Rice co-operatives and planting contractors are short of skilled drivers in the few weeks when every paddy must be planted. They need a driverless six-row riding rice transplanter that also places fertilizer beside the rows. One attendant loads seedlings, watches the work and can drive by hand. People are kept out of the field while it works.

It works in 150 mm of mud over a hard pan, under shallow water, and meets splashed mud, stones and corrosive fertilizer dust. It climbs low banks between fields and travels by truck.

The buyer is a farm-machinery maker that sells through rural dealers. Its trade is welding, machining and assembly. It has no injection presses for large parts, and a small crew builds each machine by hand.

| Need | Target or limit |
|---|---|
| Yearly volume | 200 |
| Rows | 6, 300 mm apart (fixed) |
| Seedling mats | 580 × 280 mm, 7 kg (fixed); carry 18 |
| Hill spacing | 160 to 180 mm |
| Planting depth | settable from 25 to 35 mm |
| Planting speed | at least 1.4 m/s |
| Error from the planned line | at most 50 mm |
| Fertilizer | carry 80 kg; up to 500 kg/ha; 30 to 60 mm beside each row |
| Attendant | 80 kg |
| Clear height under the middle of the carrier | at least 350 mm |
| Planting parts raised for turns | at least 450 mm |
| Work on one fill of fuel or one charge | at least 6 h |
| Length × width × height, stowed | at most 4.0 × 2.5 × 2.9 m |
| Mass without load | at most 1,000 kg |
| Emergency stop | from the driving position and from the ground on either side |
| Electrical supply | 12 V |

## Design

**What the mud asks for**

Loaded, the machine weighs 877 + 126 (mats) + 80 + 80 = 1,163 kg, or 11.4 kN. I assume a rolling drag of 0.3 of the weight, so the wheels must push 3.4 kN. The worst case for one half shaft is a bank that puts half the weight on one rear wheel.

**Carrying the machine between the rows**

1. **Four narrow wheels, not tracks.** Wheels 1,200 to 1,220 mm apart run within 10 mm of midway between rows. The rear paddles are 124 mm wide, which leaves 88 mm to the row on each side. A 300 mm track would churn the whole space between two rows.

2. **Raised axles.** An axle tube through the front wheel centres, with its 106 mm flanges, would leave 325 − 53 = 272 mm of clearance, against the 350 asked. The tubes therefore sit at 600 mm. Bevel gears take the drive down inside the kingpins, and spur gears take it down at the rear. The rim speeds match: 325/9 = 475/13.15.

3. **Diesel, not battery.** At 1.4 m/s the wheels need 3.4 × 1.4 / 0.85 = 5.6 kW and planting up to 2.3 kW. Six hours take 47.4 kWh, about 316 kg of battery at 150 Wh/kg. Removing the engine, cooling and hydrostatic drive saves about 134 kg, so the machine would reach 1,059 kg before its motors. A 15.4 kW diesel leaves 15.4 − 5.6 − 2.3 = 7.5 kW for the alternator, the gear pump and the losses in belt, hydrostatic unit and gears. Whether that is enough is still to be worked out from the unit's efficiency.

4. **A hydrostatic unit, not a gearbox.** The controller needs stepless speed and reverse without a clutch pedal. Belt, spur and bevel stages give 3,600 N·m over the four wheels. The drag asks for 3.4 kN × 0.475 m = 1,600 N·m.

5. **Hexagon shafts of 19 mm in 42CrMo4.** On the bank one rear wheel grips with 0.7 × 5.7 kN × 0.475 m = 1,895 N·m. The 57:13 final drive cuts that to 432 N·m in the half shaft. Over 0.189 × 19³ = 1,296 mm³ this is 333 MPa in shear, so the bar must be bought quenched and tempered. The rear wheel shaft carries the whole 1,895 N·m. Its 27 mm flats reach 1,895,000 / (0.189 × 27³) = 509 MPa, which asks for a yield point of √3 × 509 = 882 MPa even without bending. Tempered bar of this size has about 750, so before release the shaft must be hardened to a higher, stated yield point, or thickened with its hub and bearings, and then tested. The hexagon needs no keys or splines, and the bars are simply sawn.

**Steering without a driver**

6. **A ring motor under an ordinary steering wheel.** The attendant can still drive. The motor gives 10 N·m, or about 160 N·m after the 18:1 gearbox and its losses. A 2 kN drag on one front wheel, 135 mm outside its kingpin, asks up to 395 N·m at the pitman arm, at full lock. The gearbox is therefore hydraulically boosted to 450 N·m.

7. **Two satellite antennas 1,400 mm apart.** They give heading even at standstill. Antennas 2.56 m up move 45 mm for each degree of lean, so the receiver has an inertial unit to correct for it.

**Planting eight hills a second in each row**

8. **Two arms on each rotary case, not one on a crank.** At 1.4 m/s and 170 mm spacing each row needs 494 picks a minute. A crank of the same 91 mm radius would turn at 494 rpm and load its arm with 244 m/s². Two arms halve the speed and bring this to 61 m/s².

9. **Eccentric gears.** Five equal gears turn 3 mm off their centres. Round, centred gears would hold the claw at one angle. These swing it from about 25° below level at the pick to 66° at the release, an estimate to be tested. A cam-released push rod frees the seedling.

10. **Feed geared to the picks.** A reversing screw of 21 mm lead shifts the platform 15.75 mm a pick. Eighteen picks make 283.5 mm, which covers the 280 mm mat. Belts then advance the mats.

11. **A safety clutch for each pair of rows.** It slips at 30 N·m when a claw meets a stone, and the other rows keep planting.

**Following the surface and lifting clear**

12. **Parallel links.** They keep the unit upright as it rises. The cylinder pulls 22.6 kN on 121 mm at the top, where the links reach 537 mm: 5.1 kN at the hitch. The unit, estimated at 180 kg, and twelve mats weigh 2.6 kN.

13. **Floats set the depth.** The centre float turns a sensor that works the lift. A hand lever, which locks in any of five holes in a fixed plate, raises or lowers all three floats.

14. **Roll through springs.** The actuator gives 2,000 N × 0.192 m = 384 N·m. Springs behind it let the floats follow the mud.

**Fertilizer and seedlings on board**

15. **A hopper on each side, not one across the back.** The rising platform needs the space behind the deck. The upper box of each hopper holds 612 × 312 × 256 mm = 49 L, or 44 kg at 0.9 kg/L. Fluted rollers feed about 15 g a turn. At 120 rpm and 1.66 m/s that is 600 kg/ha. Openers run 45 mm beside the rows.

16. **Twelve mats on the platform, six on trays** beside the bonnet, within reach from the floor.

**Power, stops and leads**

Planting with the lamps on draws an estimated 28 A from a 40 A alternator. Three stop buttons in series cut the drive supply and the fuel solenoid, and the brake falls in when the engine stops. Every outlet has a fuse. The loom runs under the floor and along the lift links, with free loops at the pivots. Fertilizer hoses hang in loops to the openers.

**Making 200 a year**

- Frame: S235 and S355 tube, sawn and drilled in jigs, with laser-cut plates, all welded. The lift's plates have their pin holes reamed in line after welding.
- Gear cases: sand-cast A356, milled, with 2° of draft. Dowel holes are reamed through both halves together.
- Bevel gears: investment-cast 42CrMo4, finished and hardened. Spur gears: hobbed 16MnCr5, case-hardened.
- Floors, bonnet and trays: vacuum-formed ASA, which needs drafted sides and rounded edges but only one-sided tools. Steel joists carry people on the 4 mm floors.
- Hoppers, tank and floats: rotationally moulded HDPE, hollow in one piece.
- Planting arms: milled 6061 aluminium. Claws: hardened stainless steel, slotted for ±2 mm of wear setting.
- Bought: engine, hydraulics, clutches, bearings, seat, sensors and guidance.

**Order of assembly and service**

1. Weld and coat the chassis.
2. Fit the steering gearbox, then the drive train as one unit from below.
3. Connect the tie rods; fit engine, radiator, tank and battery.
4. Pin on the links and cylinder.
5. Build the planting unit aside and hitch it; fit the wheels.
6. Lay the loom; add floors, controller, covers, seat and column.
7. Add hoppers, steps, racks and guidance.

The bonnet lifts off once four knobs are undone and the head lamps are unplugged. Tank and battery come out sideways once the step and guard rail on that side are unbolted and the tank's filler neck is pulled out. The link pivots and kingpins have grease nipples.

**Check against the brief**

| Target | Verdict |
|---|---|
| 200 a year | processes chosen for it; build time to be tested |
| Rows, mats | met: 6 at 300 mm; 18 mats |
| Hill spacing | 170 mm without slip; missed beyond 6 % slip, and 145 mm at 15 % |
| Depth | about 20 to 39 mm by geometry; to be tested |
| Speed | not shown: the gearing gives 1.71 m/s at 3,200 rpm, taken as 1.66 after losses, and 15 % slip leaves 1.41 against 1.4. The hydrostatic unit's leakage under load is to be worked out; if it takes more, the engine pulley must grow. Clean planting at that speed to be tested |
| Line error | to be tested |
| Fertilizer | capacity and 45 mm offset met; 600 kg/ha calculated, to be tested |
| Attendant | seat and joists laid out for 80 kg; to be tested |
| Clear height | met: 404 mm against 350, under the pitman shaft |
| Raise | met: 514 mm against 450 |
| Working time | about 10 h from 31 L at 3 L/h; to be tested |
| Size | met: about 3.6 × 2.19 × 2.63 m, within 4.0 × 2.5 × 2.9 |
| Mass | met: 877 kg of 1,000, partly estimated |
| Stops | met from the ground on both sides; missed from the seat: the dash button lies beyond the steering wheel, some 0.9 m ahead of the backrest, where an arm reaches about 0.75 m. It must move beside the seat before release, and its reach there is to be tested |
| Supply | met: 12 V |
| Banks, truck | not shown: tipping with the unit raised, and the lashing, to be worked out before release |
| Mud, stones, dust | ball bearings sealed, meter shafts stainless; corrosion of painted and zinc-plated steel to be tested |

**Trade-offs and open points**

- There is no obstacle sensor. Safety rests on the attendant and an empty field. A child can still walk in, so before release sensors that detect a person in the machine's path must open the stop circuit; their range and false stops in spray are to be tested.
- There is only one hill spacing, and wheel slip shortens it. Before release the feed chain needs a second pair of sprockets, the smaller with a slimmer hub: 22 and 13 teeth in place of 21 and 14 fit the same case and give 170 × (22 × 14)/(21 × 13) × 0.85 = 163 mm at 15 % slip. The slip itself, the chain's tension and picks 18 mm wide are to be tested.
- The knuckle cases beside the front wheels hang to 235 mm.
- At full lock the front wheels stand at about 42° and 37°. True rolling asks 28° of the outer one, so it scrubs.
- The eccentric gears' backlash varies through each turn, which gives the claws some play.
- Twelve mats at the end of the shuttle's stroke pull 116 N·m, and the platform's own weight adds to this. The roll springs yield about 1° for 35 N·m, so the unit leans more than 3° unless the floats or the actuator correct it. That moves an outer row 750 × sin 3° = 39 mm up or down, so before any machine is sold the balance springs must run from the top of the hitch to the platform, not to the frame, and pull it back toward the middle. They suit one load only: the lean with more or fewer mats, and the pawl that takes their pull, are to be tested.
- The bevel meshes have no shims in the parts list, so their backlash depends on machining. Shims under their flanges must be added before release.

The changes required before release or sale are not yet in the model: it still has the stop button on the dash, no sensors to detect a person, only one pair of feed sprockets, balance springs that run to the frame, no bevel shims, and no set hardness for the rear wheel shafts.

design.py (build123d, millimetres) builds the pieces and their assembly, and ends with product, the parts list, where each made piece names the folder of its shop programs. Part 1 of 7:

FILE: design.py
"""Driverless six-row riding rice transplanter with a side-dressing fertilizer kit.

X runs forward from the rear axle, Y to the left, Z up from the hardpan under the wheels.
"""
import functools
from collections import defaultdict, namedtuple
from contextlib import contextmanager
from math import acos, asin, atan2, cos, degrees, dist, hypot, pi, radians, sin, sqrt, tan

from build123d import *
from build123d import SkipClean


FORE, AFT, LEFT, RIGHT, UP, DOWN = (Vector(v) for v in ((1, 0, 0), (-1, 0, 0), (0, 1, 0), (0, -1, 0), (0, 0, 1), (0, 0, -1)))
SIDES = (-1, 1)  # right, left

# ---------------------------------------------------------------- wheels
WHEELBASE = 1200
FRONT_R, REAR_R = 325, 475
FRONT_Y, REAR_Y = 610, 600  # half the tread
Wheel = namedtuple("Wheel", "radius rim_r rim_d tyre_d spokes spoke_d lugs clock gusset_r")
FRONT_WHEEL = Wheel(FRONT_R, 273, 34, 72, 3, 20, 18, 175, 104)
REAR_WHEEL = Wheel(REAR_R, 422, 32, 56, 4, 25, 12, 97.5, 320)
WEB_T, RIM_WALL, RIM_ARC = 4, 3, 359.9  # the rim keeps a root gap for its butt weld
HUB_D, HUB_IN, HUB_OUT, HUB_PIN = 56, 45, 35, 24  # from the wheel's plane
GUSSET_H, GUSSET_T = 26, 6  # behind each spoke

# ---------------------------------------------------------------- chassis
RAIL_Y, RAIL_Z, RAIL_W, RAIL_H, RAIL_L = 300, 751, 40, 80, 2070
RAIL_TOP, RAIL_FOOT, RAIL_IN, RAIL_OUT = RAIL_Z + RAIL_H / 2, RAIL_Z - RAIL_H / 2, RAIL_Y - RAIL_W / 2, RAIL_Y + RAIL_W / 2
BEARER, PLATE, EDGE_BREAK = 40, 8, 0.3
DECK_BEARER_X, FLOOR_BEARER_X, STEERING_BEARER_X, FRONT_BEARER_X = (200, 620), (865, 1200), 1470, 2030
PANEL_BOLT_Y, SEAT_BOLT_Y, STEERING_BOLT_Y, VALVE_BOLT_Y = 450, 150, 35, (110, 210)
JOIST, FLOOR_JOIST_Y, FRONT_JOIST_Y, DECK_JOIST_Y = 20, (300, 420, 530, 635, 765), (400, 470, 530, 600), (60, 185, 425, 555, 685)
HANGER_BOLT_X, HANGER_BOLT_Z = 35, 65
PAN_Z, MOUNT_X, MOUNT_Y, MOUNT_H, TAKE_UP = 530, (1640, 1850), 110, 30, 8
RADIATOR_X, RADIATOR_Y = (1630, 1830), -225
SHELF_X, SHELF_Z, STRAP_Y, STRAP_SPAN = 655, 666, 500, 320
TANK_H, BATTERY_H = 385, 205

# ---------------------------------------------------------------- covers
SKIN, MAT_T = 4, 5
FLOOR_Z, FLOOR_SKIRT, FLOOR_REAR, FLOOR_WIDE, FLOOR_NARROW = 835, 62, 840, 885, 675
DECK_Z, DECK_SKIRT, DECK_REAR, DECK_FRONT, DECK_Y = 1140, 62, 85, 862, 828
BONNET_H, BONNET_REAR, BONNET_BROW, BONNET_TOE = 525, 1420, 1790, 2110
BONNET_ROWS = ((-10, 1420, 300, 328, 250), (250, 1430, 288, 314, 240), (540, 1455, 252, 272, 215))  # height, rear, half widths: rear, middle, front
BONNET_SEAM, BONNET_FLANGE, KNOB_L = 1618, 366, 20  # the bonnet lifts off, and the dash cowl behind it stays
DASH_BOLTS, BONNET_KNOBS = ([(x, s * (BONNET_FLANGE - 14)) for x in xs for s in SIDES] for xs in ((1510, 1595), (1660, 1930)))
BONNET_VENTS = ((1755, 200, 210), (1775, 130, 240))  # x, height, length
VENT_W, VENT_Y, VENT_R = 28, 348, 50  # the vents lie level, for a disc cutter
NOSE_SLOPE = degrees(atan2(BONNET_H, BONNET_TOE - BONNET_BROW))
LENS_SLOPE, GLUE_LINE = 13, 0.1
LAMP_AT, LAMP_Y, LAMP_DIP, HAND_HOLE_AT, HAND_HOLE_D = 535, 80, 5, 430, 100  # the lamps look out under the nose cap
PANEL_X, STOP_AT, POINTER_X = 1560, (1560, -165), 1725
SIDE_STOP_X, SIDE_STOP_Z, FILLER_AT, FILLER_D = 270, 25, (535, -490), 48
COWL_H, COWL_BOLTS = 335, [(x, s * 232) for x in (930, 1110) for s in SIDES]
RISER_X, RISER_Y, RISER_T = 846, 812, 1.5
PEDAL_AT, SPEED_LEVER_AT, COLUMN_LEAD = (1360, -390), (1330, 200), (1330, 95)

# ---------------------------------------------------------------- racks, steps, guidance
RACK_Y, REAR_POST_X, REAR_SOCKET_X, FRONT_POST_X, SOCKET_Z = 700, 1470, 1560, 1812, 765
REAR_POST_D, FRONT_POST_D, RACK_TOP, RACK_RAIL_Z, POST_TOP = 38, 32, 2205, 1672, 2556
REAR_SOCKET_BOLT, FRONT_SOCKET_BOLT = 35, 255
TRAY_X, TRAY_Y, TRAY_L, TRAY_W, TRAY_H, TRAY_T = 1645, 885, 670, 320, 42, 3
TRAY_ARM_Z, TRAY_ARM_D, POWDER_COAT, RECEIVER_Y, MODEM_Y = (1140, 1505, 1870), 19, 0.08, -270, 200
ANTENNA_BAR_Z, SLEEVE_Z, SLEEVE_BOLT, TERMINAL_Z = 2515, 2390, 40, 1605
STEP_Y, STEP_Z, STEP_BAR_T, GUARD_X, GUARD_D = 850, 512, 6, 630.5, 32
Bent = namedtuple("Bent", "d wall radius points")  # a tube or rod through corner points
REAR_POST = Bent(REAR_POST_D, 2, 80, [(REAR_SOCKET_X, 0, SOCKET_Z), (REAR_SOCKET_X, 0, 900), (REAR_POST_X, 0, 1055), (REAR_POST_X, 0, ANTENNA_BAR_Z - 25)])
FRONT_POST = Bent(FRONT_POST_D, 2, 80, [(FRONT_POST_X, 0, SOCKET_Z), (FRONT_POST_X, 0, RACK_TOP), (REAR_POST_X + 3, 0, RACK_TOP)])
STEP_TOP = RAIL_TOP - STEP_BAR_T
STEP_LOOP = Bent(22, 2, 45, [(890, 0, STEP_TOP), (890, 0, STEP_Z), (1255, 0, STEP_Z), (1318, 0, 725), (1318, 0, STEP_TOP)])
GUARD_RAIL = Bent(GUARD_D, 2, 65, [(850, 0, STEP_TOP - GUARD_D / 2), (785, 0, STEP_TOP - GUARD_D / 2), (GUARD_X, 0, 1010), (GUARD_X, 0, 1830)])
POINTER = Bent(6, 0, 20, [(POINTER_X, 0, 1344), (POINTER_X, 0, 1400), (1830, 0, 1400), (2235, 0, 1075), (2250, 0, 990)])
REAR_RAIL_X, REAR_RAIL_Z = DECK_BEARER_X[0] - BEARER, 1040
TANK_STRAP, BATTERY_STRAP = (Bent(8, 0, 16, [(0, -STRAP_SPAN / 2, -20), (0, -STRAP_SPAN / 2, h), (0, STRAP_SPAN / 2, h), (0, STRAP_SPAN / 2, -20)]) for h in (TANK_H - 4, BATTERY_H - 4))

# ---------------------------------------------------------------- fertilizer kit
CAGE_X, CAGE_Y, CAGE_HALF, CAGE_Z, CAGE_TOP, CAGE_MID, CAGE_D = (-80, 602), 835, 195, 1340, 1805, 1627, 25
CAGE_HOOP = Bent(CAGE_D, 2, 50, [(0, -CAGE_HALF, CAGE_Z), (0, -CAGE_HALF, CAGE_TOP), (0, CAGE_HALF, CAGE_TOP), (0, CAGE_HALF, CAGE_Z)])
CAGE_RAIL_Y, CAGE_RAIL_Z = (v - CAGE_HOOP.radius * (1 - sqrt(0.5)) for v in (CAGE_HALF, CAGE_TOP))  # in the middle of the bend
CAGE_LEG_X, CAGE_FOOT_Y, CAGE_FOOT_T, BASE_T = (160, 570), 785, 10, 3
REAR_RAIL = Bent(32, 2, 65, [(REAR_RAIL_X - BEARER / 2, CAGE_FOOT_Y, 0), (-100, CAGE_FOOT_Y, 0), (-100, 680, 0)])
HOPPER_X, HOPPER_L, HOPPER_W, HOPPER_H, HOPPER_KNEE, LID_H = 262, 620, 320, 440, 160, 42
METER_X, METER, METER_H, METER_DROP, AIR_DROP, ROLLER_D = (57, 262, 467), 70, 110, 35, 88, 40
CELL_FLOOR, CHUTE_D, AIR_D, SPIGOT_SCREW = 11, 24, 25, 27  # 15 g a turn: up to 600 kg/ha at full speed
BLOWER_X, BLOWER_Y, BLOWER_SCREWS, METER_MOTOR_X = 555, 50, (0, 28), -45

# ---------------------------------------------------------------- drive train
AXLE_Z, KINGPIN_Y, FINAL_Y, FINAL_HALF = 600, 475, 483, 50
PLANET_HEX, HEX, COUNTER_HEX, SUN_HEX, HUB_HEX, WHEEL_HEX, HEX_PLAY, OVER_HEX = 17, 19, 22, 27, 27, 32, 0.1, 22.1
UNIT_PLAY = 0.25  # the sockets of the differential, the side clutches and the cardan yokes are to ISO 691
AXLE_D, TIGHT = 30, 0.012  # bearing seats are m5
JOURNAL, SOCKET, END_FLOAT = AXLE_D + TIGHT, 24, 0.8  # the gears' sockets end SOCKET inside a port, and the shafts stop short of that
PORT_D, PORT_SPIGOT, PORT_BOLT, FLANGE_D, FLANGE_T, NECK, TUBE_D = 68, 22, 31, 106, 10, 35, 60
MITRE_PORT, PINION_PORT, CROWN_PORT, GEAR_PORT, CASE_JOINT = 58, 104, 62, 110, 54  # from the gears' apex to a face
PORT_BOLTS = [(i * PORT_BOLT, k * PORT_BOLT) for i in SIDES for k in SIDES]
GEAR_CLIP, GEAR_TAIL, COLLAR, TAKE_OFF_T = 20, 24, 28, 25  # behind a port: the ends of a bevel gear's bearing, of its hub and of their housings
FINAL_FLANGE_D, FINAL_FLANGE_T, FINAL_BOLT_R = 124, 12, 50
FRONT_BEARINGS, REAR_BEARINGS, SPACER_NOSE = (-40, 56), (-24, 40), 5  # the inner faces of the wheel bearings
Spur = namedtuple("Spur", "module teeth width shift backlash", defaults=(0.15,))
SPUR_PINION, SPUR_WHEEL = Spur(2.5, 18, 20, 0), Spur(2.5, 62, 20, 0)
FINAL_PINION, FINAL_WHEEL = Spur(4, 13, 30, 0.3), Spur(4, 57, 26, -0.3)
ROTARY_GEAR, ECCENTRIC = Spur(2.5, 18, 14, 0, 0.1), 3  # all five gears of a rotary case turn this far off their centres
BEVEL_MODULE, MITRE_TEETH, PINION_TEETH, CROWN_TEETH, BEVEL_SHIFT, CROWN_BACK = 4, 15, 12, 36, 0.3, 36
SPUR_CENTRES = SPUR_PINION.module * (SPUR_PINION.teeth + SPUR_WHEEL.teeth) / 2
FINAL_CENTRES = FINAL_PINION.module * (FINAL_PINION.teeth + FINAL_WHEEL.teeth) / 2
FINAL_ANGLE = degrees(asin((AXLE_Z - REAR_R) / FINAL_CENTRES))
REAR_AXLE_X = FINAL_CENTRES * cos(radians(FINAL_ANGLE))
SWIVEL_GAP = AXLE_Z - MITRE_PORT - FRONT_R - PINION_PORT
KINGPIN_D, KINGPIN_L, KINGPIN_GROOVE, KEEPER_X, KEEPER_D = 49.94, 86, 57.5, 22.5, 6
PIVOT_BUSH_L, PIVOT_BUSH_FLANGE, LOWER_BUSH_Z, TRUNNION_L, TRUNNION_WASHER, TRUNNION_CLIP = 25, 3, 26, 101, 91, 94
CRANK_X, CRANK_Z, BELT_Y, ENGINE_PULLEY, HST_PULLEY = 1745, 700, 246, 140, 250
HST_X = WHEELBASE + 2 * SPUR_CENTRES

# ---------------------------------------------------------------- steering
PITMAN_X, PITMAN_L, PITMAN_Y, PITMAN_T, STEERING_ARM, STEER = 1520, 180, 18, 20, (130, 60), 29
LINKAGE_Z = FRONT_R + PINION_PORT + FLANGE_T
PITMAN_Z = LINKAGE_Z + 10 - PITMAN_T
COLUMN_FOOT, COLUMN_TILT, COLUMN_L, STEERING_RATIO = Vector(1350, 0, 760), 12, 660, 18
SHROUD_TOP = COLUMN_L - 36  # 6 clear of the motor's collar, as the moulding's length scatters

# ---------------------------------------------------------------- lift
LINK_L, LINK_DROP, LINK_GAP, LIFT, LOWER, LINK_PIN, BUSH_D, CRANK_L = 640, 15, 280, 48, 10, 20, 36, 145  # 515 up and 105 down
LOWER_PIVOT, CYLINDER_PIVOT = Vector(100, 0, 770), Vector(530, 0, 925)
TOWER_Y, FORK_Y, LOWER_LINK_Y = 92, 35, 76  # inner faces of the wide and the narrow forks
NIPPLE_Y = 27

# ---------------------------------------------------------------- planting unit
ROW, SLOPE, PLATFORM_FOOT = 300, 55, Vector(-1010, 0, 360)
ROWS_Y, RIBS_Y, CASES_Y = [ROW * (k - 2.5) for k in range(6)], [ROW * k for k in range(-3, 4)], (-2 * ROW, 0, 2 * ROW)
PLATFORM_START, PLATFORM_STRAIGHT, PLATFORM_R, PLATFORM_CURVE, RIB_W, RIB_H = 25, 860, 1100, 22, 20, 42
PLATFORM_Y = RIBS_Y[-1] + RIB_W / 2
SLIDE_U, SLIDE_SCREW, PAD_N, PICKUP_U, PICKUP_N = (105, 700), 33, -40, 38, -17  # u runs up the slope, n square to it
BELT_U, BELT_N, BELT_ROLLER, BELT_W, BELT_T, BELT_OFFSET, BELT_PLAY = (185, 505), -19, 35, 90, 7.5, 65, 0.25
BEARER_SCREW_U, TOP_SCREW_U, RETAINER_U, RETAINER_N = (240, 450), 820, (150, 620), 56
PICKUP_Y, GATE_W, GATE_END, BITE_SET = 1060, 22, 19, 4  # the rail is set up or down the slope for a bite of 9 to 17
BEAM_X, BEAM_Z, BEAM, BEAM_Y, STAY_Y = -690, 335, 50, 860, 740
BEAM_TOP = BEAM_Z + BEAM / 2
HANGER_T, STAY_T, PAD_Y, TILT_SENSOR_Y, FLOAT_SENSOR_Y, OPENER_D, OPENER_DEPTH = 6, 15, 65, 350, 85, 26, 40
OPENERS_Y = [c + s * 195 for c in CASES_Y for s in SIDES]
FEED_BOX, FEED_Y, ROLL = Vector(-771, 0, 418), 212, 6  # a chain of 56 pitches from the cross shaft
ROLL_POST_Y, ACTUATOR_Z, SPRING_Z, TAB_L, TAB_HOLE, ACTUATOR_L, ACTUATOR_STROKE = 290, 610, 530, 36, 26, 270, 100
GUIDE_Y, GUIDE, GUIDE_L, ROLL_SPRING_L, SEAT_T, ROLL_GIVE = 490, 40, 50, 96, 4, 20  # the actuator works through two springs
LEAD, STROKE, CARRIAGE_Y, CARRIAGE_W, SCREW_D = 21, 283.5, -255, 40, 30  # 18 picks a stroke
TRAVEL = STROKE / 2 - 1.25  # the pawl cuts the corner of each turn
CAM_GAP = TRAVEL + CARRIAGE_W / 2
SCREW_END_Y, FEED_LEVER_Y, FEED_LEVER_L = -440, -280, 100
FEED_HUB_D, FEED_HUB_L, FEED_JOURNAL, LEVER_ANCHOR, CARRIAGE_ANCHOR = 42, 40, 25, 45, (108, -50)
FEED_HUB_Y = FEED_LEVER_Y + (PLATE - FEED_HUB_L) / 2
CHAIN_PITCH, SPROCKET_TEETH, CHANGE_TEETH, CASE_HALF, CHAIN_SLOPE = 9.525, 14, 21, 44, 4.5  # 06B chain; hills 170 apart
CROSS_AXIS, CHAIN_CENTRES, TOOTH_GAP, SAFETY_Y = Vector(-902, 0, 290), 31 * CHAIN_PITCH, [(0, 3.25), (4, 5.2)], (31, 102)
# The eccentric gears swing each claw from 25 degrees below level at the pick to 66 at the release, 29 deep in the mud, and draw it
# straight up out of its hole; the arm's body stays 20 above the mud. ROTARY_SET and CLAW_SET are the angles as drawn
ROTARY_R, ROTARY_Y, ROTARY_HALF, ROTARY_SET, SLEEVE_SCREW, SLEEVE_END, SUN_SCREW_Y = 91, 100, 24, 35, 27, 74, 64
CLAW_SET, CLAW_REACH, CLAW_RISE, CLAW_T, CLAW_SCREW_X, CLAW_SCREW_Z, CLAW_WEAR = -37, 132, 47, 3, (30, 55), 20, 2
ARM_Y, ARM_POCKET, ARM_T, ARM_HUB, ARM_NOSE, ARM_LID_T, ARM_SCREWS = 140, 14.6, 25, 37, 68, 6, ((-24, 22), (52, 21), (-12, -30), (38, -23))
CAM_LOW, CAM_HIGH, CAM_LEAD, CAM_SET, CAM_COLLAR, LOBE_Z = 11.5, 19, 55, 88, 40, (5.5, 14)
LEVER_PIVOT, LEVER_TIP, LEVER_Z, NOSE_R, TIP_R, BUFFER_AT = (24, -20), (15.8, 31.3), 6.2, 3, 2.5, (43.3, -5.4)
SPRING_SEAT, ROD_TAIL, ROD_TIP, ROD_Y, ROD_Z, ROD_D, PUSH_FORK_T = -27, 6, 112, 34, 10, 8, 6
FLOAT_Z, FLOAT_H, FLOAT_BOW, FLOAT_PARTING, FLOAT_STOP, FLOAT_PIN = 150, 55, 34, 45, 42, 12  # the soles lie on the mud
DEPTH_AXIS, FORK_L, FORK_ANGLE, FORK_HALF, SENSING_ARM, SENSOR_LEVER = Vector(-750, 0, 312), 138, 217, CASE_HALF - 0.2, 120, 35
DEPTH_LEVER, DEPTH_STEP, QUADRANT_Y, QUADRANT_R, DEPTH_STOP_R, PLUNGER_L = 82, 2.5, 664, 280, 250, 20  # five holes plant 19 to 39 deep
FLOAT_SCREWS = [(x, s * 16) for x in (-866, -770) for s in SIDES]
GUARD_Y, GUARD_BOLT_Y, GUARD_Z = 790, 760, BEAM_TOP + 44
SIDE_GUARD = Bent(22, 3, 50, [(0, GUARD_BOLT_Y - 10, 0), (0, 1085, 0), (-510, 1085, 0), (-510, 930, 0)])
MARKER_X, MARKER_Y, MARKER_REACH, MARKER_RISE, MARKER_DROP, MARKER_BLOCK = BEAM_X - 12, 960, 253, 26, 50, 40
MARKER_OUT = len(ROWS_Y) * ROW - MARKER_Y  # drawn out of the beam, the wheel marks the middle of the next pass
MARKER_PINS = (BEAM_Y + MARKER_BLOCK + 2, BEAM_Y - MARKER_OUT - 2)
MARKER_ARM = Bent(12, 0, 18, [(0, 8, 0), (0, MARKER_Y - 32, 0), (MARKER_REACH, MARKER_Y - 32, 0), (MARKER_REACH, MARKER_Y + 25, 0)])

# ---------------------------------------------------------------- controller
CONTROLLER_X, BOARD_L, BOARD_W, BOARD_Z, BOX_L, BOX_W, BOX_H = 985, 110, 170, 10, 150, 210, 50
BOARD_HOLES = [(i * 49, k * 79) for i in SIDES for k in SIDES] + [(0, -14)]  # the fifth post bears the push on fuses and plugs
LID_SCREWS = [(i * 67, k * 97) for i in SIDES for k in SIDES]
ENTRY_X, ENTRY_Z = (-45, 45), (16, 44)
LOOM = {forward: [((40 - 10 * k) * (1 if forward else -1), 37 if forward else 23, d) for k, d in enumerate(sizes)]  # x, z and diameter of each cable at the entry
        for forward, sizes in ((True, (6, 4, 4, 7, 8, 8, 6, 5, 5)), (False, (5, 5, 5, 7, 5, 8, 8, 5, 6)))}

# ---------------------------------------------------------------- cast cases
# A half lies with its joint face on z = 0. lobes: (x, inner radius) of the room; ears: screw lugs; screw: (size, tapped);
# bosses: (x, diameter, inner end); bores: (x, diameter, from, to); ports: x of those in the floor;
# side_ports: (angle, distance, height); taps: (x, y, size) and pins: (x, y) in the outer face; dowels: lugs for the two pins that
# hold the halves in line; plugs: bosses for oil plugs; rise: how far the bosses stand out.
Case = namedtuple("Case", "lobes depth ears screw bosses bores ports side_ports taps pins dowels plugs wall ear_h rise", defaults=(*[()] * 8, 6, 14, 4))
DRAFT, PLUG = 2, 10


def polar(r, angle, x=0):
    return (x + r * cos(radians(angle)), r * sin(radians(angle)))


def both_sides(*points):
    return tuple((x, s * y) for x, y in points for s in SIDES)


GEAR_LOBES = ((0, 90), (SPUR_CENTRES, 86), (2 * SPUR_CENTRES, 56))
GEAR_EARS, GEAR_DOWELS = both_sides(polar(105, 125), (60, 103), (160, 87), polar(71, 50, 2 * SPUR_CENTRES)), both_sides((0, 105))
TRANSMISSION_CASE = Case(GEAR_LOBES, CASE_JOINT + CROWN_PORT, GEAR_EARS, (8, True), ((0, FLANGE_D, 101), (SPUR_CENTRES, 62, 94)), ((SPUR_CENTRES, 47, 0, 108), (SPUR_CENTRES, 38, 0, 110)),
                         (0,), ((180, PINION_PORT, CASE_JOINT),), dowels=GEAR_DOWELS, plugs=both_sides((50, 68)))
TRANSMISSION_COVER = Case(GEAR_LOBES, GEAR_PORT - CASE_JOINT, GEAR_EARS, (8, False), ((0, FLANGE_D, 41), (SPUR_CENTRES, 62, 35), (2 * SPUR_CENTRES, FLANGE_D, 41)),
                          ((SPUR_CENTRES, 47, 0, 48), (SPUR_CENTRES, 38, 0, 50)), (0, 2 * SPUR_CENTRES), dowels=GEAR_DOWELS)
CROWN_LOBES, CROWN_EARS, CROWN_DOWELS, PLUG_R, COIL_SEAT = ((0, 84),), both_sides(polar(99, 50), polar(99, 130)), both_sides((0, 99)), 71, 101
REAR_CASE = Case(CROWN_LOBES, CASE_JOINT + CROWN_PORT, CROWN_EARS, (8, True), ((0, FLANGE_D, 96),), ((0, 100, 0, COIL_SEAT),), (0,), ((0, PINION_PORT, CASE_JOINT), (180, PINION_PORT, CASE_JOINT)),
                 dowels=CROWN_DOWELS, plugs=(*both_sides((0, PLUG_R)), polar(PLUG_R, 125)))
KNUCKLE_CASE = Case(CROWN_LOBES, CASE_JOINT + CROWN_PORT, CROWN_EARS, (8, True), ((0, 70, 96),), ((0, 55, 0, 107), (0, 46, 0, 109)), (), ((0, PINION_PORT, CASE_JOINT),),
                    dowels=CROWN_DOWELS, plugs=((-PLUG_R, 0), (PLUG_R, 0)))
KNUCKLE_COVER = Case(CROWN_LOBES, 26, CROWN_EARS, (8, False), ((0, 70, 3),), ((0, 55, 0, 15), (0, 47, 0, 26)), dowels=CROWN_DOWELS)
FINAL_LOBES, FINAL_EARS, FINAL_DOWELS = ((0, 122), (FINAL_CENTRES, 60)), both_sides(polar(137, 150), polar(137, 85), polar(75, 55, FINAL_CENTRES)), both_sides(polar(137, 117))
FINAL_BOLTS, FINAL_PINS = ([polar(FINAL_BOLT_R, a) for a in angles] for angles in (range(30, 360, 60), (0, 180)))
FINAL_CASE = Case(FINAL_LOBES, FINAL_HALF, FINAL_EARS, (8, True), ((0, 88, 24), (FINAL_CENTRES, FINAL_FLANGE_D, 22)), ((0, 72, 0, 43), (0, 60, 0, 44), (FINAL_CENTRES, PORT_D, 0, FINAL_HALF)),
                  taps=tuple((FINAL_CENTRES + x, y, 10) for x, y in FINAL_BOLTS), pins=tuple((FINAL_CENTRES + x, y) for x, y in FINAL_PINS), dowels=FINAL_DOWELS, plugs=both_sides(polar(108, 90 + FINAL_ANGLE)))
FINAL_COVER = Case(FINAL_LOBES, 68, FINAL_EARS, (8, False), ((0, 88, 32), (FINAL_CENTRES, 70, 24)), ((0, 72, 0, 59), (0, 47, 0, 68), (FINAL_CENTRES, 55, 0, 35), (FINAL_CENTRES, 46, 0, 58)), dowels=FINAL_DOWELS, rise=26)
MITRE_EARS, MITRE_HALF, FEED_BOLTS = both_sides((46, 46), (-46, 46)), 50, both_sides((25, 25), (-25, 25))
KINGPIN_HEAD = Case((), 2 * MITRE_HALF, MITRE_EARS, (6, True), side_ports=tuple((a, MITRE_PORT, MITRE_HALF) for a in (0, 90)), wall=14)
FEED_GEARBOX = KINGPIN_HEAD._replace(side_ports=tuple((a, MITRE_PORT, MITRE_HALF) for a in (0, 90, 270)), taps=tuple((x, y, 8) for x, y in FEED_BOLTS))
CHAIN_EARS = both_sides((55, 43.5), (245, 43.5))
LEFT_CHAIN_CASE, RIGHT_CHAIN_CASE = (
    Case(((0, 31), (CHAIN_CENTRES, 31)), CASE_HALF, CHAIN_EARS, (6, s > 0), tuple((x, 66, 23) for x in (0, CHAIN_CENTRES)),
         tuple(b for x in (0, CHAIN_CENTRES) for b in ((x, 42, 0, 29), (x, 36, 0, CASE_HALF))),
         taps=tuple((*polar(k * SLEEVE_SCREW, -s * (ROTARY_SET + CHAIN_SLOPE), x), 6) for x in (0, CHAIN_CENTRES) for k in SIDES),
         dowels=both_sides((150, 43.5)), wall=5, ear_h=12) for s in (1, -1))
ROTARY_LOBES, ROTARY_EARS, ROTARY_DOWELS = ((-ROTARY_R, 31), (ROTARY_R, 31)), both_sides((-70, 42.5), (70, 42.5)), both_sides((0, 42.5))
IDLER_BOSSES = tuple((s * ROTARY_R / 2, 20, 7) for s in SIDES)
IDLER_SEATS = (10, 10.05)  # the idlers' pins are tight in the case, and the cover slips over them
IDLER_BORES, COVER_BORES = (tuple(b for s in SIDES for b in ((s * ROTARY_R / 2, 24, 0, 8.2), (s * ROTARY_R / 2, d, 0, 18.2))) for d in IDLER_SEATS)
ROTARY_CASE = Case(ROTARY_LOBES, ROTARY_HALF, ROTARY_EARS, (5, True), ((0, 51, 9), *((s * ROTARY_R, 38, 9) for s in SIDES), *IDLER_BOSSES),
                   ((0, 42, 0, 15), (0, 36, 0, ROTARY_HALF), *(b for s in SIDES for b in ((s * ROTARY_R, 28, 0, 15), (s * ROTARY_R, 22, 0, 17))), *IDLER_BORES), dowels=ROTARY_DOWELS, wall=4.5, ear_h=10)
ROTARY_COVER = Case(ROTARY_LOBES, ROTARY_HALF, ROTARY_EARS, (5, False), ((0, 40, 7), *((s * ROTARY_R, 38, 9) for s in SIDES), *IDLER_BOSSES),
                    ((0, 44, 0, 8.2), (0, HEX, 0, ROTARY_HALF), *((s * ROTARY_R, 24, 0, ROTARY_HALF) for s in SIDES), *COVER_BORES), dowels=ROTARY_DOWELS, wall=4.5, ear_h=10)


# ---------------------------------------------------------------- places worked out from the sizes
def heading(angle):
    """The direction in the side view that rises by this angle from straight ahead."""
    return Vector(cos(radians(angle)), 0, sin(radians(angle)))


UPSLOPE, NORMAL = heading(SLOPE), heading(SLOPE + 90)


def slope(u, y, n):
    """A point given along, across and square to the seedling platform."""
    return PLATFORM_FOOT + UPSLOPE * u + LEFT * y + NORMAL * n


def side_view(point):
    return (point.X, point.Z)


ROTARY_AXIS = CROSS_AXIS + heading(180 - CHAIN_SLOPE) * CHAIN_CENTRES
FLOAT_PIVOT, FLOAT_CATCH = (DEPTH_AXIS + heading(FORK_ANGLE) * reach for reach in (FORK_L, FORK_L - FLOAT_STOP))
SENSOR_WAY = heading(-70)
SENSOR_AXIS = DEPTH_AXIS + FORE * SENSING_ARM - SENSOR_WAY * SENSOR_LEVER
FEED_CENTRES = (FEED_BOX - CROSS_AXIS).length
SCREW_U, SCREW_N = (FEED_BOX - PLATFORM_FOOT).dot(UPSLOPE), (FEED_BOX - PLATFORM_FOOT).dot(NORMAL)
LINK_WAY, CRANK_WAY, COLUMN_WAY = heading(180 + LINK_DROP), heading(90 + (LIFT - LOWER) / 2), heading(90 + COLUMN_TILT)
UPPER_PIVOT, LOWER_HITCH = LOWER_PIVOT + UP * LINK_GAP, LOWER_PIVOT + LINK_WAY * LINK_L
UPPER_HITCH, CRANK_PIN = LOWER_HITCH + UP * LINK_GAP, LOWER_PIVOT + CRANK_WAY * CRANK_L
CYLINDER_L, CYLINDER_WAY = (CRANK_PIN - CYLINDER_PIVOT).length, (CRANK_PIN - CYLINDER_PIVOT).normalized()
YOKE_L, CLUTCH_L = 62, 52
FRONT_CROSS, REAR_CROSS = Vector(REAR_AXLE_X - PINION_PORT - TAKE_OFF_T - CLUTCH_L - YOKE_L, 0, AXLE_Z), FEED_BOX + FORE * (MITRE_PORT + TRUNNION_L + 2 + YOKE_L)
CARDAN_WAY = (FRONT_CROSS - REAR_CROSS).normalized()
FEED_LOBES, FEED_EARS, FEED_DOWELS = ((0, 40), (FEED_CENTRES, 56)), both_sides((35, 56), polar(68.5, 35, FEED_CENTRES)), both_sides((75, 59.5))
FEED_CASE = Case(FEED_LOBES, CASE_HALF, FEED_EARS, (6, True), ((0, 56, 23), (FEED_CENTRES, FLANGE_D, 29)), ((0, 42, 0, 29), (0, 36, 0, CASE_HALF)), (FEED_CENTRES,), dowels=FEED_DOWELS, wall=5, ear_h=12)
FEED_COVER = Case(FEED_LOBES, CASE_HALF, FEED_EARS, (6, False), ((0, 56, 23), (FEED_CENTRES, 56, 23)), ((0, 42, 0, 29), (0, 36, 0, CASE_HALF), (FEED_CENTRES, 42, 0, 29), (FEED_CENTRES, 36, 0, 36)),
                  dowels=FEED_DOWELS, wall=5, ear_h=12)

# ---------------------------------------------------------------- standard parts
PITCH = {3: 0.5, 4: 0.7, 5: 0.8, 6: 1, 8: 1.25, 10: 1.5, 12: 1.75, 16: 2}
CLEAR = {3: 3.4, 4: 4.5, 5: 5.5, 6: 6.6, 8: 9, 10: 11, 12: 13.5, 16: 17.5}
HEXAGON = {6: (10, 4, 5.2), 8: (13, 5.3, 6.8), 10: (16, 6.4, 8.4), 12: (18, 7.5, 10.8), 16: (24, 10, 14.8)}  # flats, head, nut
BEARINGS = {  # bore, outside, width, grams, name
    6006: (30, 55, 13, 116, "sealed ball bearing 6006-2RS"),
    6306: (30, 72, 19, 350, "sealed ball bearing 6306-2RS"),
    6806: (30, 42, 7, 26, "sealed ball bearing 6806-2RS"),
    6902: (15, 28, 7, 17, "sealed ball bearing 6902-2RS"),
    "NJ204": (20, 47, 14, 110, "cylindrical roller bearing NJ 204 E"),
    "DU3058": (30, 58, 42, 440, "sealed two-row tapered roller bearing, rows back to back, preset"),
}
RING_PRESS = {"DU3058": 0.04}  # its seat is P7
CIRCLIP = {12: (11.5, 1, 2.5), 20: (19, 1.2, 2.5), 30: (28.6, 1.5, 3.5), 50: (47, 2, 5)}  # DIN 471: groove, thickness, breadth
ANTENNA_THREAD, ANTENNA_PITCH = 15.875, 2.309  # 5/8-11 UNC

STEEL, STRONG, SHAFT, GEAR, ALLOY = "mild steel S235", "structural steel S355", "steel C45", "case-hardening steel 16MnCr5", "alloy steel 42CrMo4"
CASTING, PROFILE, BILLET, STAINLESS, POM = "aluminium A356", "aluminium 6063-T6", "aluminium 6061-T6", "stainless steel 304", "acetal (POM)"
BLACK, WHITE, GREY, EARTH, ZINC = "#202226 paint", "#e4e2d8 paint", "#8b8f90 paint", "#6e604c paint", "zinc steel"
CREAM, RED, NAVY, DARK, CAST = "#ece6d6 plastic", "#c8323c plastic", "#36456a plastic", "#24262c plastic", "#55585c paint"


# ================================================================ the parts list
PIECES = {}


def listed(entry):
    """Enters a piece in the parts list under the name of its function."""
    def enter(function):
        folder = function.__name__.removeprefix("make_")
        PIECES[folder.replace("_", " ").capitalize()] = entry if "bought" in entry else {"folder": folder, **entry}
        return functools.cache(function)
    return enter


def made(material, finish, **more):
    return listed({"material": material, "finish": finish, **more})


def bought(name, material, finish, grams, **more):
    return listed({"bought": name, "material": material, "finish": finish, "grams": grams, **more})


def thread(d, start, way, length, male=False, pitch=None):
    return {"male": male, "d": d, "pitch": pitch or PITCH[d], "from": list(start), "to": list(Vector(start) + way * length)}


# ================================================================ features that many pieces share
CUT, BASE = Mode.SUBTRACT, (Align.CENTER, Align.CENTER, Align.MIN)


def at(point, up=UP, along=None):
    """The place with its Z axis along up and its X axis along along."""
    if along is None:
        along = FORE if abs(up.X) < 1e-9 else LEFT
    return Location(Plane(point, x_dir=along, z_dir=up))


def rod(point, way, d, length, mode=Mode.ADD):
    with Locations(at(point, way)):
        Cylinder(d / 2, length, align=BASE, mode=mode)


def block(xs, ys, zs, r=0, mode=Mode.ADD):
    solid = Solid.make_box(xs[1] - xs[0], ys[1] - ys[0], zs[1] - zs[0], Plane((xs[0], ys[0], zs[0])))
    add(solid.fillet(r, solid.edges()) if r else solid, mode=mode)


def drill(points, way, d, depth=None):
    """Holes from these points along way; without a depth they reach 60 to either side."""
    with Locations(*(at(Vector(p) - way * (0 if depth else 60), way) for p in points)):
        Cylinder(d / 2, depth or 120, align=BASE, mode=CUT)


def hexagon(flats, z0, z1, mode=Mode.ADD, turn=0, centre=(0, 0)):
    with BuildSketch(Plane((*centre, z0))) as section:
        RegularPolygon(flats / 2, 6, major_radius=False, rotation=turn)
    extrude(section.sketch, z1 - z0, mode=mode)


def six_flats(flats, start):
    """Milled on the end of a round shaft."""
    with BuildSketch(Plane.XY.offset(start)) as waste:
        Circle(flats)
        RegularPolygon(flats / 2, 6, major_radius=False, mode=CUT)
    extrude(waste.sketch, 100, mode=CUT)


def outline(points, r=0):
    """A face through corners (x, y) or (x, y, radius)."""
    with BuildSketch() as face:
        area = sum(a[0] * b[1] - a[1] * b[0] for a, b in zip(points, [*points[1:], points[0]]))
        Polygon(*[p[:2] for p in (points if area > 0 else points[::-1])], align=None)
        for p in points:
            if radius := p[2] if len(p) > 2 else r:
                fillet(face.vertices().sort_by_distance((*p[:2], 0))[0], radius)
    return face.sketch


def prism(face, plane, start, end, mode=Mode.ADD):
    extrude(plane.offset(start) * face, end - start, dir=plane.z_dir, mode=mode)


def spin(points, r=0, mode=Mode.ADD):
    """Revolves corners (radius, z) about Z."""
    revolve(Plane.XZ * outline(points, r), Axis.Z, mode=mode)


def steps(start, *lands, bore=0, lead=0.5):
    """A turned body from z = start through lands (diameter, end), with a lead-in at both ends."""
    points, z = [], start
    for d, end in lands:
        points, z = points + [(d / 2, z), (d / 2, end)], end
    (r0, z0), (r1, z1) = points[0], points[-1]
    spin([(bore / 2, z0), (r0 - lead, z0), (r0, z0 + lead), *points[1:-1], (r1, z1 - lead), (r1 - lead, z1), (bore / 2, z1)])


def hull(lobes, grow=0):
    """The face that a band encloses round circles (x, radius) on the X axis."""
    lobes = [(x, r + grow) for x, r in lobes]
    with BuildSketch() as face:
        if len(lobes) == 1:
            Circle(lobes[0][1])
        else:
            turns = [degrees(acos((a[1] - b[1]) / (b[0] - a[0]))) for a, b in zip(lobes, lobes[1:])]
            with BuildLine():
                for (x, r), a, mid in ((lobes[0], turns[0], 180), (lobes[-1], turns[-1], 0)):
                    ThreePointArc(polar(r, a, x), polar(r, mid, x), polar(r, -a, x))
                for s in SIDES:
                    for (x0, r0), (x1, r1), a in zip(lobes, lobes[1:], turns):
                        Line(polar(r0, s * a, x0), polar(r1, s * a, x1))
                    for (x, r), a, b in zip(lobes[1:], turns, turns[1:]):
                        ThreePointArc(*(polar(r, s * t, x) for t in (a, (a + b) / 2, b)))
            make_face()
    return face.sketch


def oblong(xs, ys, r=0):
    return outline([(xs[0], ys[0]), (xs[1], ys[0]), (xs[1], ys[1]), (xs[0], ys[1])], r)


def slot(play, d):
    return hull([(s * play, d / 2) for s in SIDES])


def plate(face, thickness, holes=(), windows=()):
    """A flat blank on z = 0 with holes (x, y, diameter) and windows."""
    with BuildSketch() as blank:
        add(face)
        for x, y, d in holes:
            with Locations((x, y)):
                Circle(d / 2, mode=CUT)
        for window in windows:
            add(window, mode=CUT)
    extrude(blank.sketch, thickness, dir=UP)


def broken_edges(part, axis=Axis.Z):
    """Breaks the cut outline on both faces of a piece that is too large for the tumbler."""
    faces = part.faces().sort_by(axis)
    chamfer([edge for face in (faces[0], faces[-1]) for edge in face.outer_wire().edges()], EDGE_BREAK)


def box_tube(w, h, wall, length):
    with BuildSketch() as section:
        RectangleRounded(w, h, 2 * wall)
        RectangleRounded(w - 2 * wall, h - 2 * wall, wall, mode=CUT)
    extrude(section.sketch, length / 2, both=True)


def round_tube(d, wall, z0, z1):
    rod((0, 0, z0), UP, d, z1 - z0)
    rod((0, 0, z0), UP, d - 2 * wall, z1 - z0, CUT)


def bent_tube(tube):
    with BuildLine() as path:
        FilletPolyline(*tube.points, radius=tube.radius)
    with BuildSketch(Plane(tube.points[0], z_dir=Vector(tube.points[1]) - Vector(tube.points[0]))) as section:
        Circle(tube.d / 2)
        if tube.wall:
            Circle(tube.d / 2 - tube.wall, mode=CUT)
    sweep(section.sketch, path.wire())


Blank = namedtuple("Blank", "thickness face holes folds")  # folds: (direction, distance of the flange's outer face)
BEND_RADIUS, BEND_K = 1.5, 0.43  # in thicknesses


def allowance(t):
    return pi / 2 * (BEND_RADIUS + BEND_K) * t


def unfolded(t, face, height):
    """Where a point of a flange lies in the flat."""
    return face + height + allowance(t) - 2 * (BEND_RADIUS + 1) * t


def folded(blank, broken=False):
    """Bends a blank's flanges up square."""
    t = blank.thickness
    with BuildPart() as flat:
        plate(blank.face, t, blank.holes)
        if broken:
            broken_edges(flat)
    base, parts = flat.part.solid(), []
    for way, distance in blank.folds:
        start = way * (distance - (BEND_RADIUS + 1) * t)
        hinge = Axis(start + UP * (BEND_RADIUS + 1) * t, way.cross(UP))
        flange = base.split(Plane(start + way * allowance(t), z_dir=way))
        base = base.split(Plane(start, z_dir=-way))
        flange = flange.translate(-way * allowance(t))
        root = flange.faces().sort_by(Axis(start, way))[0]
        parts += [Solid.revolve(root, 90, hinge), flange.rotate(hinge, 90)]
    add([base, *parts])


def involute(angle):
    return tan(angle) - angle


def half_tooth(module, teeth, shift, r, backlash, pressure=radians(20)):
    """Half the angle that a tooth spans at radius r."""
    base = module * teeth / 2 * cos(pressure)
    return degrees((pi / 2 + 2 * shift * tan(pressure) - backlash / module) / teeth + involute(pressure) - involute(acos(min(base / r, 1))))


def spur_teeth(gear, centre=(0, 0)):
    """A toothed disc about z = 0 with a tooth on the X axis."""
    m, z, pitch_r = gear.module, gear.teeth, gear.module * gear.teeth / 2
    root, tip = pitch_r + m * (gear.shift - 1.25), pitch_r + m * (gear.shift + 1)
    foot = max(root, pitch_r * cos(radians(20)))
    flank = [(r, half_tooth(m, z, gear.shift, r, gear.backlash)) for r in (foot, 0.6 * foot + 0.4 * tip, tip)]
    edges, heel = [], flank[0][1] + (foot > root) * degrees(0.04 * m / root)
    for k in range(z):
        a = 360 * k / z
        for s in SIDES:
            edges.append(Edge.make_three_point_arc(*(polar(r, a + s * h) for r, h in flank)))
            if foot > root:
                edges.append(Edge.make_line(polar(root, a + s * heel), polar(foot, a + s * flank[0][1])))
        edges.append(Edge.make_three_point_arc(*(polar(tip, a + s * flank[2][1]) for s in (-1, 0, 1))))
        edges.append(Edge.make_line(polar(root, a + heel), polar(root, a + 360 / z - heel)))
    prism(Face(Wire(edges)), Plane((*centre, 0)), -gear.width / 2, gear.width / 2)


def bevel_teeth(teeth, mate, shift, back):
    """Straight bevel teeth with the apex at the origin, their back on z = back and a tooth on the X axis."""
    m, cone = BEVEL_MODULE, atan2(teeth, mate)
    reach, virtual = m * hypot(teeth, mate) / 2, teeth / cos(cone)
    along, out, pitch_r = Vector(sin(cone), 0, cos(cone)), Vector(cos(cone), 0, -sin(cone)), m * virtual / 2
    tip = along * reach + out * m * (0.9 + shift)
    toe = [(0, 0.72 * tip.Z)] if teeth <= mate else [(0, 28), (0.72 * tip.X - 5, 28), (0.72 * tip.X - 2, 0.72 * tip.Z)]
    spin([*toe, (0.72 * tip.X, 0.72 * tip.Z), (tip.X, tip.Z), (tip.X + 0.3, back), (0, back)])
    gap = [polar(r, 180 / virtual - half_tooth(m, virtual, shift, r, 0.35, radians(25))) for r in (pitch_r + m * (shift + h) for h in (-1.15, -0.2, 1.05))]
    sections = []
    for f in (0.6, 1.35):
        a, b = ([(along * reach + out * (x - pitch_r) + LEFT * s * y) * f for x, y in gap] for s in SIDES)
        crest = (a[2] + b[2]) / 2 + out * f
        sections.append(Wire([Edge.make_three_point_arc(*a), Edge.make_three_point_arc(a[2], crest, b[2]), Edge.make_three_point_arc(*b[::-1]), Edge.make_line(b[0], a[0])]))
    cutter = Solid.make_loft(sections, ruled=True)
    add([cutter.rotate(Axis.Z, 360 * (k + 0.5) / teeth) for k in range(teeth)], mode=CUT)


def pitch_radius(teeth):
    return CHAIN_PITCH / 2 / sin(pi / teeth)


def sprocket(teeth, end=29, bore=HEX):
    """A 06B sprocket whose hub runs in two bearings."""
    r = pitch_radius(teeth)
    steps(-29, (JOURNAL, -22), (33, -2.6), (2 * r + 2, 2.6), (33, 22), (JOURNAL, end), bore=bore)
    with BuildSketch() as gaps:
        with PolarLocations(r, teeth):
            add(hull(TOOTH_GAP))
    extrude(gaps.sketch, 2.6, both=True, mode=CUT)


def chain(lobes):
    """The side plates of a roller chain and the rollers of its straight runs."""
    prism(hull(lobes, 4.1), Plane.XY, -6, 6)
    prism(hull(lobes, -4.1), Plane.XY, -6, 6, CUT)
    for x, r in lobes:
        rod((x, 0, -2.7), UP, 2 * r + 2.1, 5.4, CUT)


def drafted(face, z0, z1, mode=Mode.ADD):
    """A prism that narrows from z0 to z1."""
    extrude(Plane.XY.offset(z0) * face, z1 - z0, taper=DRAFT, mode=mode)


def cone(x, y, d, z0, z1, mode=Mode.ADD):
    """A drafted boss, d across at z0 and narrower at z1."""
    with Locations(at((x, y, z0), UP if z1 > z0 else DOWN)):
        Cone(d / 2, d / 2 - abs(z1 - z0) * tan(radians(DRAFT)), abs(z1 - z0), align=BASE, mode=mode)


def casting(case, stock=0, cored=True):
    """A case half as it leaves the sand, with stock on the faces that are machined."""
    top, lean = case.depth - case.rise, tan(radians(DRAFT))
    if not case.lobes:
        half = MITRE_PORT + 1 + (case.depth + stock) * lean
        drafted(oblong((-half, half), (-half, half), 14 + stock * lean), -stock, case.depth + stock)
        half = MITRE_PORT - 11 + stock * lean
        if cored:
            drafted(oblong((-half, half), (-half, half), 26 + stock * lean), -stock, case.depth - case.wall, CUT)
        return
    drafted(hull(case.lobes, case.wall + stock * lean), -stock, top)
    for x, y in case.ears + case.dowels:  # a screw's head stands 2.5 clear of the wall
        inward = degrees(atan2(-y, min(max(x, case.lobes[0][0]), case.lobes[-1][0]) - x))
        drafted(Location((x, y), inward) * hull([(u, case.screw[0] + 3 + stock * lean) for u in (0, 12)]), -stock, case.ear_h)
    for x, y in case.plugs:
        cone(x, y, 24, top - 1, case.depth + stock)
    for angle, distance, _ in case.side_ports:
        half = 44 + (top + stock) * lean
        drafted(oblong((distance - 45, distance + 1 + (top + stock) * lean), (-half, half), 7 + stock * lean).rotate(Axis.Z, angle), -stock, top - 8)
    if cored:
        drafted(hull(case.lobes, stock * lean), -stock, top - case.wall, CUT)
    for x, d, start in case.bosses:
        cone(x, 0, d, top - 1, case.depth + stock)
        cone(x, 0, d + 9 * (x in case.ports), top - 1, start)


def side_port(angle, distance, height):
    way = Vector(*polar(1, angle))
    return Plane(way * distance + UP * height, x_dir=UP, z_dir=way)


def case_taps(case):
    """Every tapped hole of a case half: size, mouth, direction, depth."""
    size, tapped = case.screw
    taps = [(size, Vector(x, y, 0), UP, case.ear_h if case.lobes else 18) for x, y in case.ears if tapped]
    taps += [(8, Vector(x + u, v, case.depth), DOWN, 15) for x in case.ports for u, v in PORT_BOLTS]
    taps += [(d, Vector(x, y, case.depth), DOWN, 24 if d > 8 else 15) for x, y, d in case.taps]
    taps += [(PLUG, Vector(x, y, case.depth), DOWN, case.rise + case.wall) for x, y in case.plugs]
    return taps + [(8, port.from_local_coords(p), -port.z_dir, 19) for port in (side_port(*s) for s in case.side_ports) for p in PORT_BOLTS]


def cast_case(case):
    return made(CASTING, CAST, threads=[thread(*tap) for tap in case_taps(case)])


def machined(case):
    casting(case)
    for x, d, start, end in (*case.bores, *((x, PORT_D, case.depth - 20, case.depth) for x in case.ports)):
        rod((x, 0, start), UP, d, end - start, CUT)
    for port in (side_port(*s) for s in case.side_ports):
        prism(oblong((-70, 70), (-62, 62)), port, 0, 10, CUT)
        rod(port.origin, -port.z_dir, PORT_D, 32 if case.lobes else 24, CUT)
    if not case.screw[1]:
        drill(case.ears, UP, CLEAR[case.screw[0]], case.ear_h)
    if case.dowels:
        drill(case.dowels, UP, case.screw[0], case.ear_h)
    if case.pins:
        drill([(x, y, case.depth) for x, y in case.pins], DOWN, 10, case.depth - case.bosses[-1][2])
    if taps := case_taps(case):
        add([Solid.make_cylinder(d / 2, depth, Plane(mouth, z_dir=way)) for d, mouth, way, depth in taps], mode=CUT)


def port_flange(number, *lands, bore=36, rim=(FLANGE_D, FLANGE_T), bolts=(PORT_BOLTS, 8)):
    """A spigot for a port with a bearing's seat in its nose, a bolted flange and the lands behind it."""
    outside, width = BEARINGS[number][1:3]
    steps(-PORT_SPIGOT, (PORT_D - 0.06, 0), rim, *lands, bore=bore)
    for d, depth in ((outside - RING_PRESS.get(number, 0), width), (outside - 9, width + 1), (40, width + 5)):
        rod((0, 0, -PORT_SPIGOT), UP, d, depth, CUT)
    drill(bolts[0], UP, CLEAR[bolts[1]], rim[1])


def sleeve(bore, outside, length):
    round_tube(outside, (outside - bore) / 2, 0, length)


def lip_seal(bore, outside, width):
    """Its back lies on z = 0."""
    r0, r1, skin_t = bore / 2, outside / 2, width / 4
    spin([(r0, 0), (r1, 0), (r1, width), (r1 - skin_t, width), (r1 - skin_t, skin_t), (r0 + skin_t, skin_t), (r0 + skin_t, width - 1), (r0, width - 1)])


def circlip(d, gap=0):
    groove, width, breadth = CIRCLIP[d]
    sleeve(groove, groove + 2 * breadth, width)
    if gap:
        block((-gap / 2, gap / 2), (-d, 0), (0, width), mode=CUT)


def clip_groove(d, z):
    """The land of a circlip's groove that starts at z."""
    return (CIRCLIP[d][0], z + CIRCLIP[d][1] + 0.1)


def mound(plan, height, edge, inset, draft=4):
    """A raised form from below z = 0 to its height, with drafted sides and a rounded top edge."""
    with BuildPart() as form:
        with BuildSketch(Plane.XY.offset(-10)):
            add(plan)
            offset(amount=10 * tan(radians(draft)) - inset)
        extrude(amount=height + 10 - inset, taper=draft)
        fillet(form.edges().group_by(Axis.Z)[-1], edge - inset)
    return form.part


def skin(form, wall, xs=(-3000, 3000), flange=None):
    """The sheet that is drawn over a form, trimmed at z = 0 and at both ends."""
    add(form(0))
    if flange:
        block(*flange, (0, wall))
    add(form(wall), mode=CUT)
    block(xs, (-1000, 1000), (0, 1000), mode=Mode.INTERSECT)


def mirrored(half):
    """The corners of an outline that is symmetric about the X axis."""
    return [(p[0], -p[1], *p[2:]) for p in half] + half[::-1]


# ================================================================ chassis
@made(STEEL, BLACK)
def make_rail():
    with BuildPart() as piece:
        box_tube(RAIL_W, RAIL_H, 3, RAIL_L)
        drill([(0, LOWER_PIVOT.Z - RAIL_Z, LOWER_PIVOT.X - RAIL_L / 2)], FORE, 25)  # the lift's pivot pin passes here
    return piece.part


@made(STEEL, BLACK)
def make_cross_member():
    with BuildPart() as piece:
        box_tube(RAIL_W, RAIL_H, 3, 2 * RAIL_IN)
    return piece.part


@made(STRONG, BLACK)
def make_cylinder_beam():
    with BuildPart() as piece:
        box_tube(RAIL_H, RAIL_W, 4, 2 * RAIL_IN)
        drill([(0, 0, y) for y in VALVE_BOLT_Y], LEFT, CLEAR[8])
    return piece.part


@made(STRONG, BLACK)
def make_deck_post():
    with BuildPart() as piece:
        box_tube(BEARER, BEARER, 3, DECK_Z - SKIN - BEARER - RAIL_TOP)
    return piece.part


@made(STEEL, BLACK)
def make_deck_bearer():
    with BuildPart() as piece:
        box_tube(BEARER, BEARER, 3, 1610)
        drill([(0, 0, s * y) for s in SIDES for y in (SEAT_BOLT_Y, PANEL_BOLT_Y, CAGE_FOOT_Y)], LEFT, CLEAR[8])
    return piece.part


@made(STEEL, BLACK)
def make_deck_tie():
    with BuildPart() as piece:
        box_tube(BEARER, BEARER, 3, DECK_BEARER_X[1] - DECK_BEARER_X[0] - BEARER)
    return piece.part


@made(STEEL, BLACK)
def make_floor_bearer():
    with BuildPart() as piece:
        box_tube(BEARER, BEARER, 3, 1730)
        drill([(0, 0, s * y) for s in SIDES for y in (PANEL_BOLT_Y, STEP_Y)], LEFT, CLEAR[8])
    return piece.part

@made(STEEL, BLACK)
def make_steering_bearer():
    with BuildPart() as piece:
        box_tube(BEARER, BEARER, 3, 1300)
        drill([(0, 0, s * STEERING_BOLT_Y) for s in SIDES], LEFT, CLEAR[10])
    return piece.part


@made(STEEL, BLACK)
def make_front_bearer():
    with BuildPart() as piece:
        box_tube(RAIL_H, BEARER, 3, 1240)
        drill([(x, 0, s * PANEL_BOLT_Y) for s in SIDES for x in (-20, 20)], LEFT, CLEAR[8])
    return piece.part


JOISTS = {  # they carry a person on the plastic floors: from, to, top, and the places across
    "Floor joist": (FLOOR_BEARER_X[0] + BEARER / 2, FLOOR_BEARER_X[1] - BEARER / 2, FLOOR_Z - SKIN, FLOOR_JOIST_Y),
    "Footwell joist": (FLOOR_BEARER_X[1] + BEARER / 2, STEERING_BEARER_X - BEARER / 2, FLOOR_Z - SKIN, FLOOR_JOIST_Y[:-1]),
    "Front joist": (STEERING_BEARER_X + BEARER / 2, FRONT_BEARER_X - RAIL_H / 2, FLOOR_Z - SKIN, FRONT_JOIST_Y),
    "Deck joist": (DECK_BEARER_X[0] + BEARER / 2, DECK_BEARER_X[1] - BEARER / 2, DECK_Z - SKIN, DECK_JOIST_Y),
    "Deck outrigger": (DECK_BEARER_X[1] + BEARER / 2, RISER_X - 10, DECK_Z - SKIN, (RAIL_Y, *DECK_JOIST_Y[2:])),
}


def joist(name):
    box_tube(JOIST, JOIST, 2, JOISTS[name][1] - JOISTS[name][0])


@made(STEEL, BLACK)
def make_floor_joist():
    with BuildPart() as piece:
        joist("Floor joist")
    return piece.part


@made(STEEL, BLACK)
def make_footwell_joist():
    with BuildPart() as piece:
        joist("Footwell joist")
    return piece.part


@made(STEEL, BLACK)
def make_front_joist():
    with BuildPart() as piece:
        joist("Front joist")
    return piece.part


@made(STEEL, BLACK)
def make_deck_joist():
    with BuildPart() as piece:
        joist("Deck joist")
    return piece.part


@made(STEEL, BLACK)
def make_deck_outrigger():
    with BuildPart() as piece:
        joist("Deck outrigger")
    return piece.part


@made(STEEL, BLACK)
def make_side_arm():
    with BuildPart() as piece:
        box_tube(60, BEARER, 3, RACK_Y + 30 - RAIL_OUT)
        broken_edges(piece)
    return piece.part


@made(STEEL, BLACK)
def make_rear_socket():
    with BuildPart() as piece:
        round_tube(45, 3, 0, 105)
        drill([(0, 0, REAR_SOCKET_BOLT)], FORE, CLEAR[8])
    return piece.part


@made(STEEL, WHITE)
def make_front_socket():
    with BuildPart() as piece:
        round_tube(38, 2.5, 0, 295)
        drill([(0, 0, FRONT_SOCKET_BOLT)], FORE, CLEAR[8])
    return piece.part


@made(STEEL, BLACK)
def make_tower_plate():
    with BuildPart() as piece:
        post, top = DECK_BEARER_X[0] - BEARER / 2, DECK_Z - SKIN - BEARER
        plate(outline([(62, 735, 20), (post, 735), (post, RAIL_TOP), (post + 34, RAIL_TOP), (post + 34, top), (62, top, 20), (62, 1000), (76, 910, 200), (62, 820)]), PLATE, [(*side_view(p), LINK_PIN) for p in (LOWER_PIVOT, UPPER_PIVOT)])
    return piece.part


@made(STEEL, BLACK)
def make_cylinder_lug():
    with BuildPart() as piece:
        root = DECK_BEARER_X[1] - RAIL_H / 2 - CYLINDER_PIVOT.X
        plate(outline([(root, -16), (root, 16), (-30, 36, 24), (-30, -36, 24)]), PLATE, [(0, 0, LINK_PIN)])
    return piece.part


@made(STEEL, BLACK)
def make_axle_hanger():
    with BuildPart() as piece:
        plate(outline([(-58, 42, 10), (58, 42, 10), (58, RAIL_FOOT - AXLE_Z), (-58, RAIL_FOOT - AXLE_Z)]), PLATE, [(s * HANGER_BOLT_X, HANGER_BOLT_Z, CLEAR[12]) for s in SIDES])
    return piece.part


def engine_pan_blank():
    edge, foot = unfolded(4, RAIL_Y, RAIL_FOOT - PAN_Z), unfolded(4, RAIL_Y, 24)
    holes = [(x, RADIATOR_Y, CLEAR[8]) for x in RADIATOR_X]
    slots = [Pos(x, s * MOUNT_Y) * slot(TAKE_UP, CLEAR[10]) for x in MOUNT_X for s in SIDES]  # the engine slides to tension its belt
    half = [(1592, foot), (1500, foot, 10), (1470, edge), (2060, edge), (2060, edge - 65, 30), (1900, foot)]
    return Blank(4, outline(mirrored(half)) - slots, holes, [(LEFT, RAIL_Y), (RIGHT, RAIL_Y)])


@made(STEEL, BLACK)
def make_engine_pan():
    with BuildPart() as piece:
        folded(engine_pan_blank(), broken=True)
    return piece.part


def shelf_blank():
    reach = STRAP_Y - RAIL_OUT
    return Blank(4, oblong((-100, 100), (-reach, unfolded(4, reach, 110)), 8), [(0, s * STRAP_SPAN / 2, CLEAR[8]) for s in SIDES], [(LEFT, reach)])


@made(STEEL, BLACK)
def make_shelf():
    with BuildPart() as piece:
        folded(shelf_blank(), broken=True)
    return piece.part


# ================================================================ transmission and axles
@cast_case(TRANSMISSION_CASE)
def make_transmission_case():
    with BuildPart() as piece:
        machined(TRANSMISSION_CASE)
    return piece.part


@cast_case(TRANSMISSION_COVER)
def make_transmission_cover():
    with BuildPart() as piece:
        machined(TRANSMISSION_COVER)
    return piece.part


@cast_case(REAR_CASE)
def make_rear_case():
    with BuildPart() as piece:
        machined(REAR_CASE)
    return piece.part


@made(STEEL, CAST, threads=[thread(8, (x, y, 0), UP, PLATE) for x, y in PORT_BOLTS])
def make_rear_cover():
    with BuildPart() as piece:
        holes = [(0, 0, PORT_D), *((x, y, 8) for x, y in (*PORT_BOLTS, *CROWN_DOWELS)), *((x, y, CLEAR[8]) for x, y in CROWN_EARS)]
        plate(hull([(0, 110)]) & oblong((-100, 100), (-120, 120)), PLATE, holes)
    return piece.part


@cast_case(KNUCKLE_CASE)
def make_knuckle_case():
    with BuildPart() as piece:
        machined(KNUCKLE_CASE)
    return piece.part
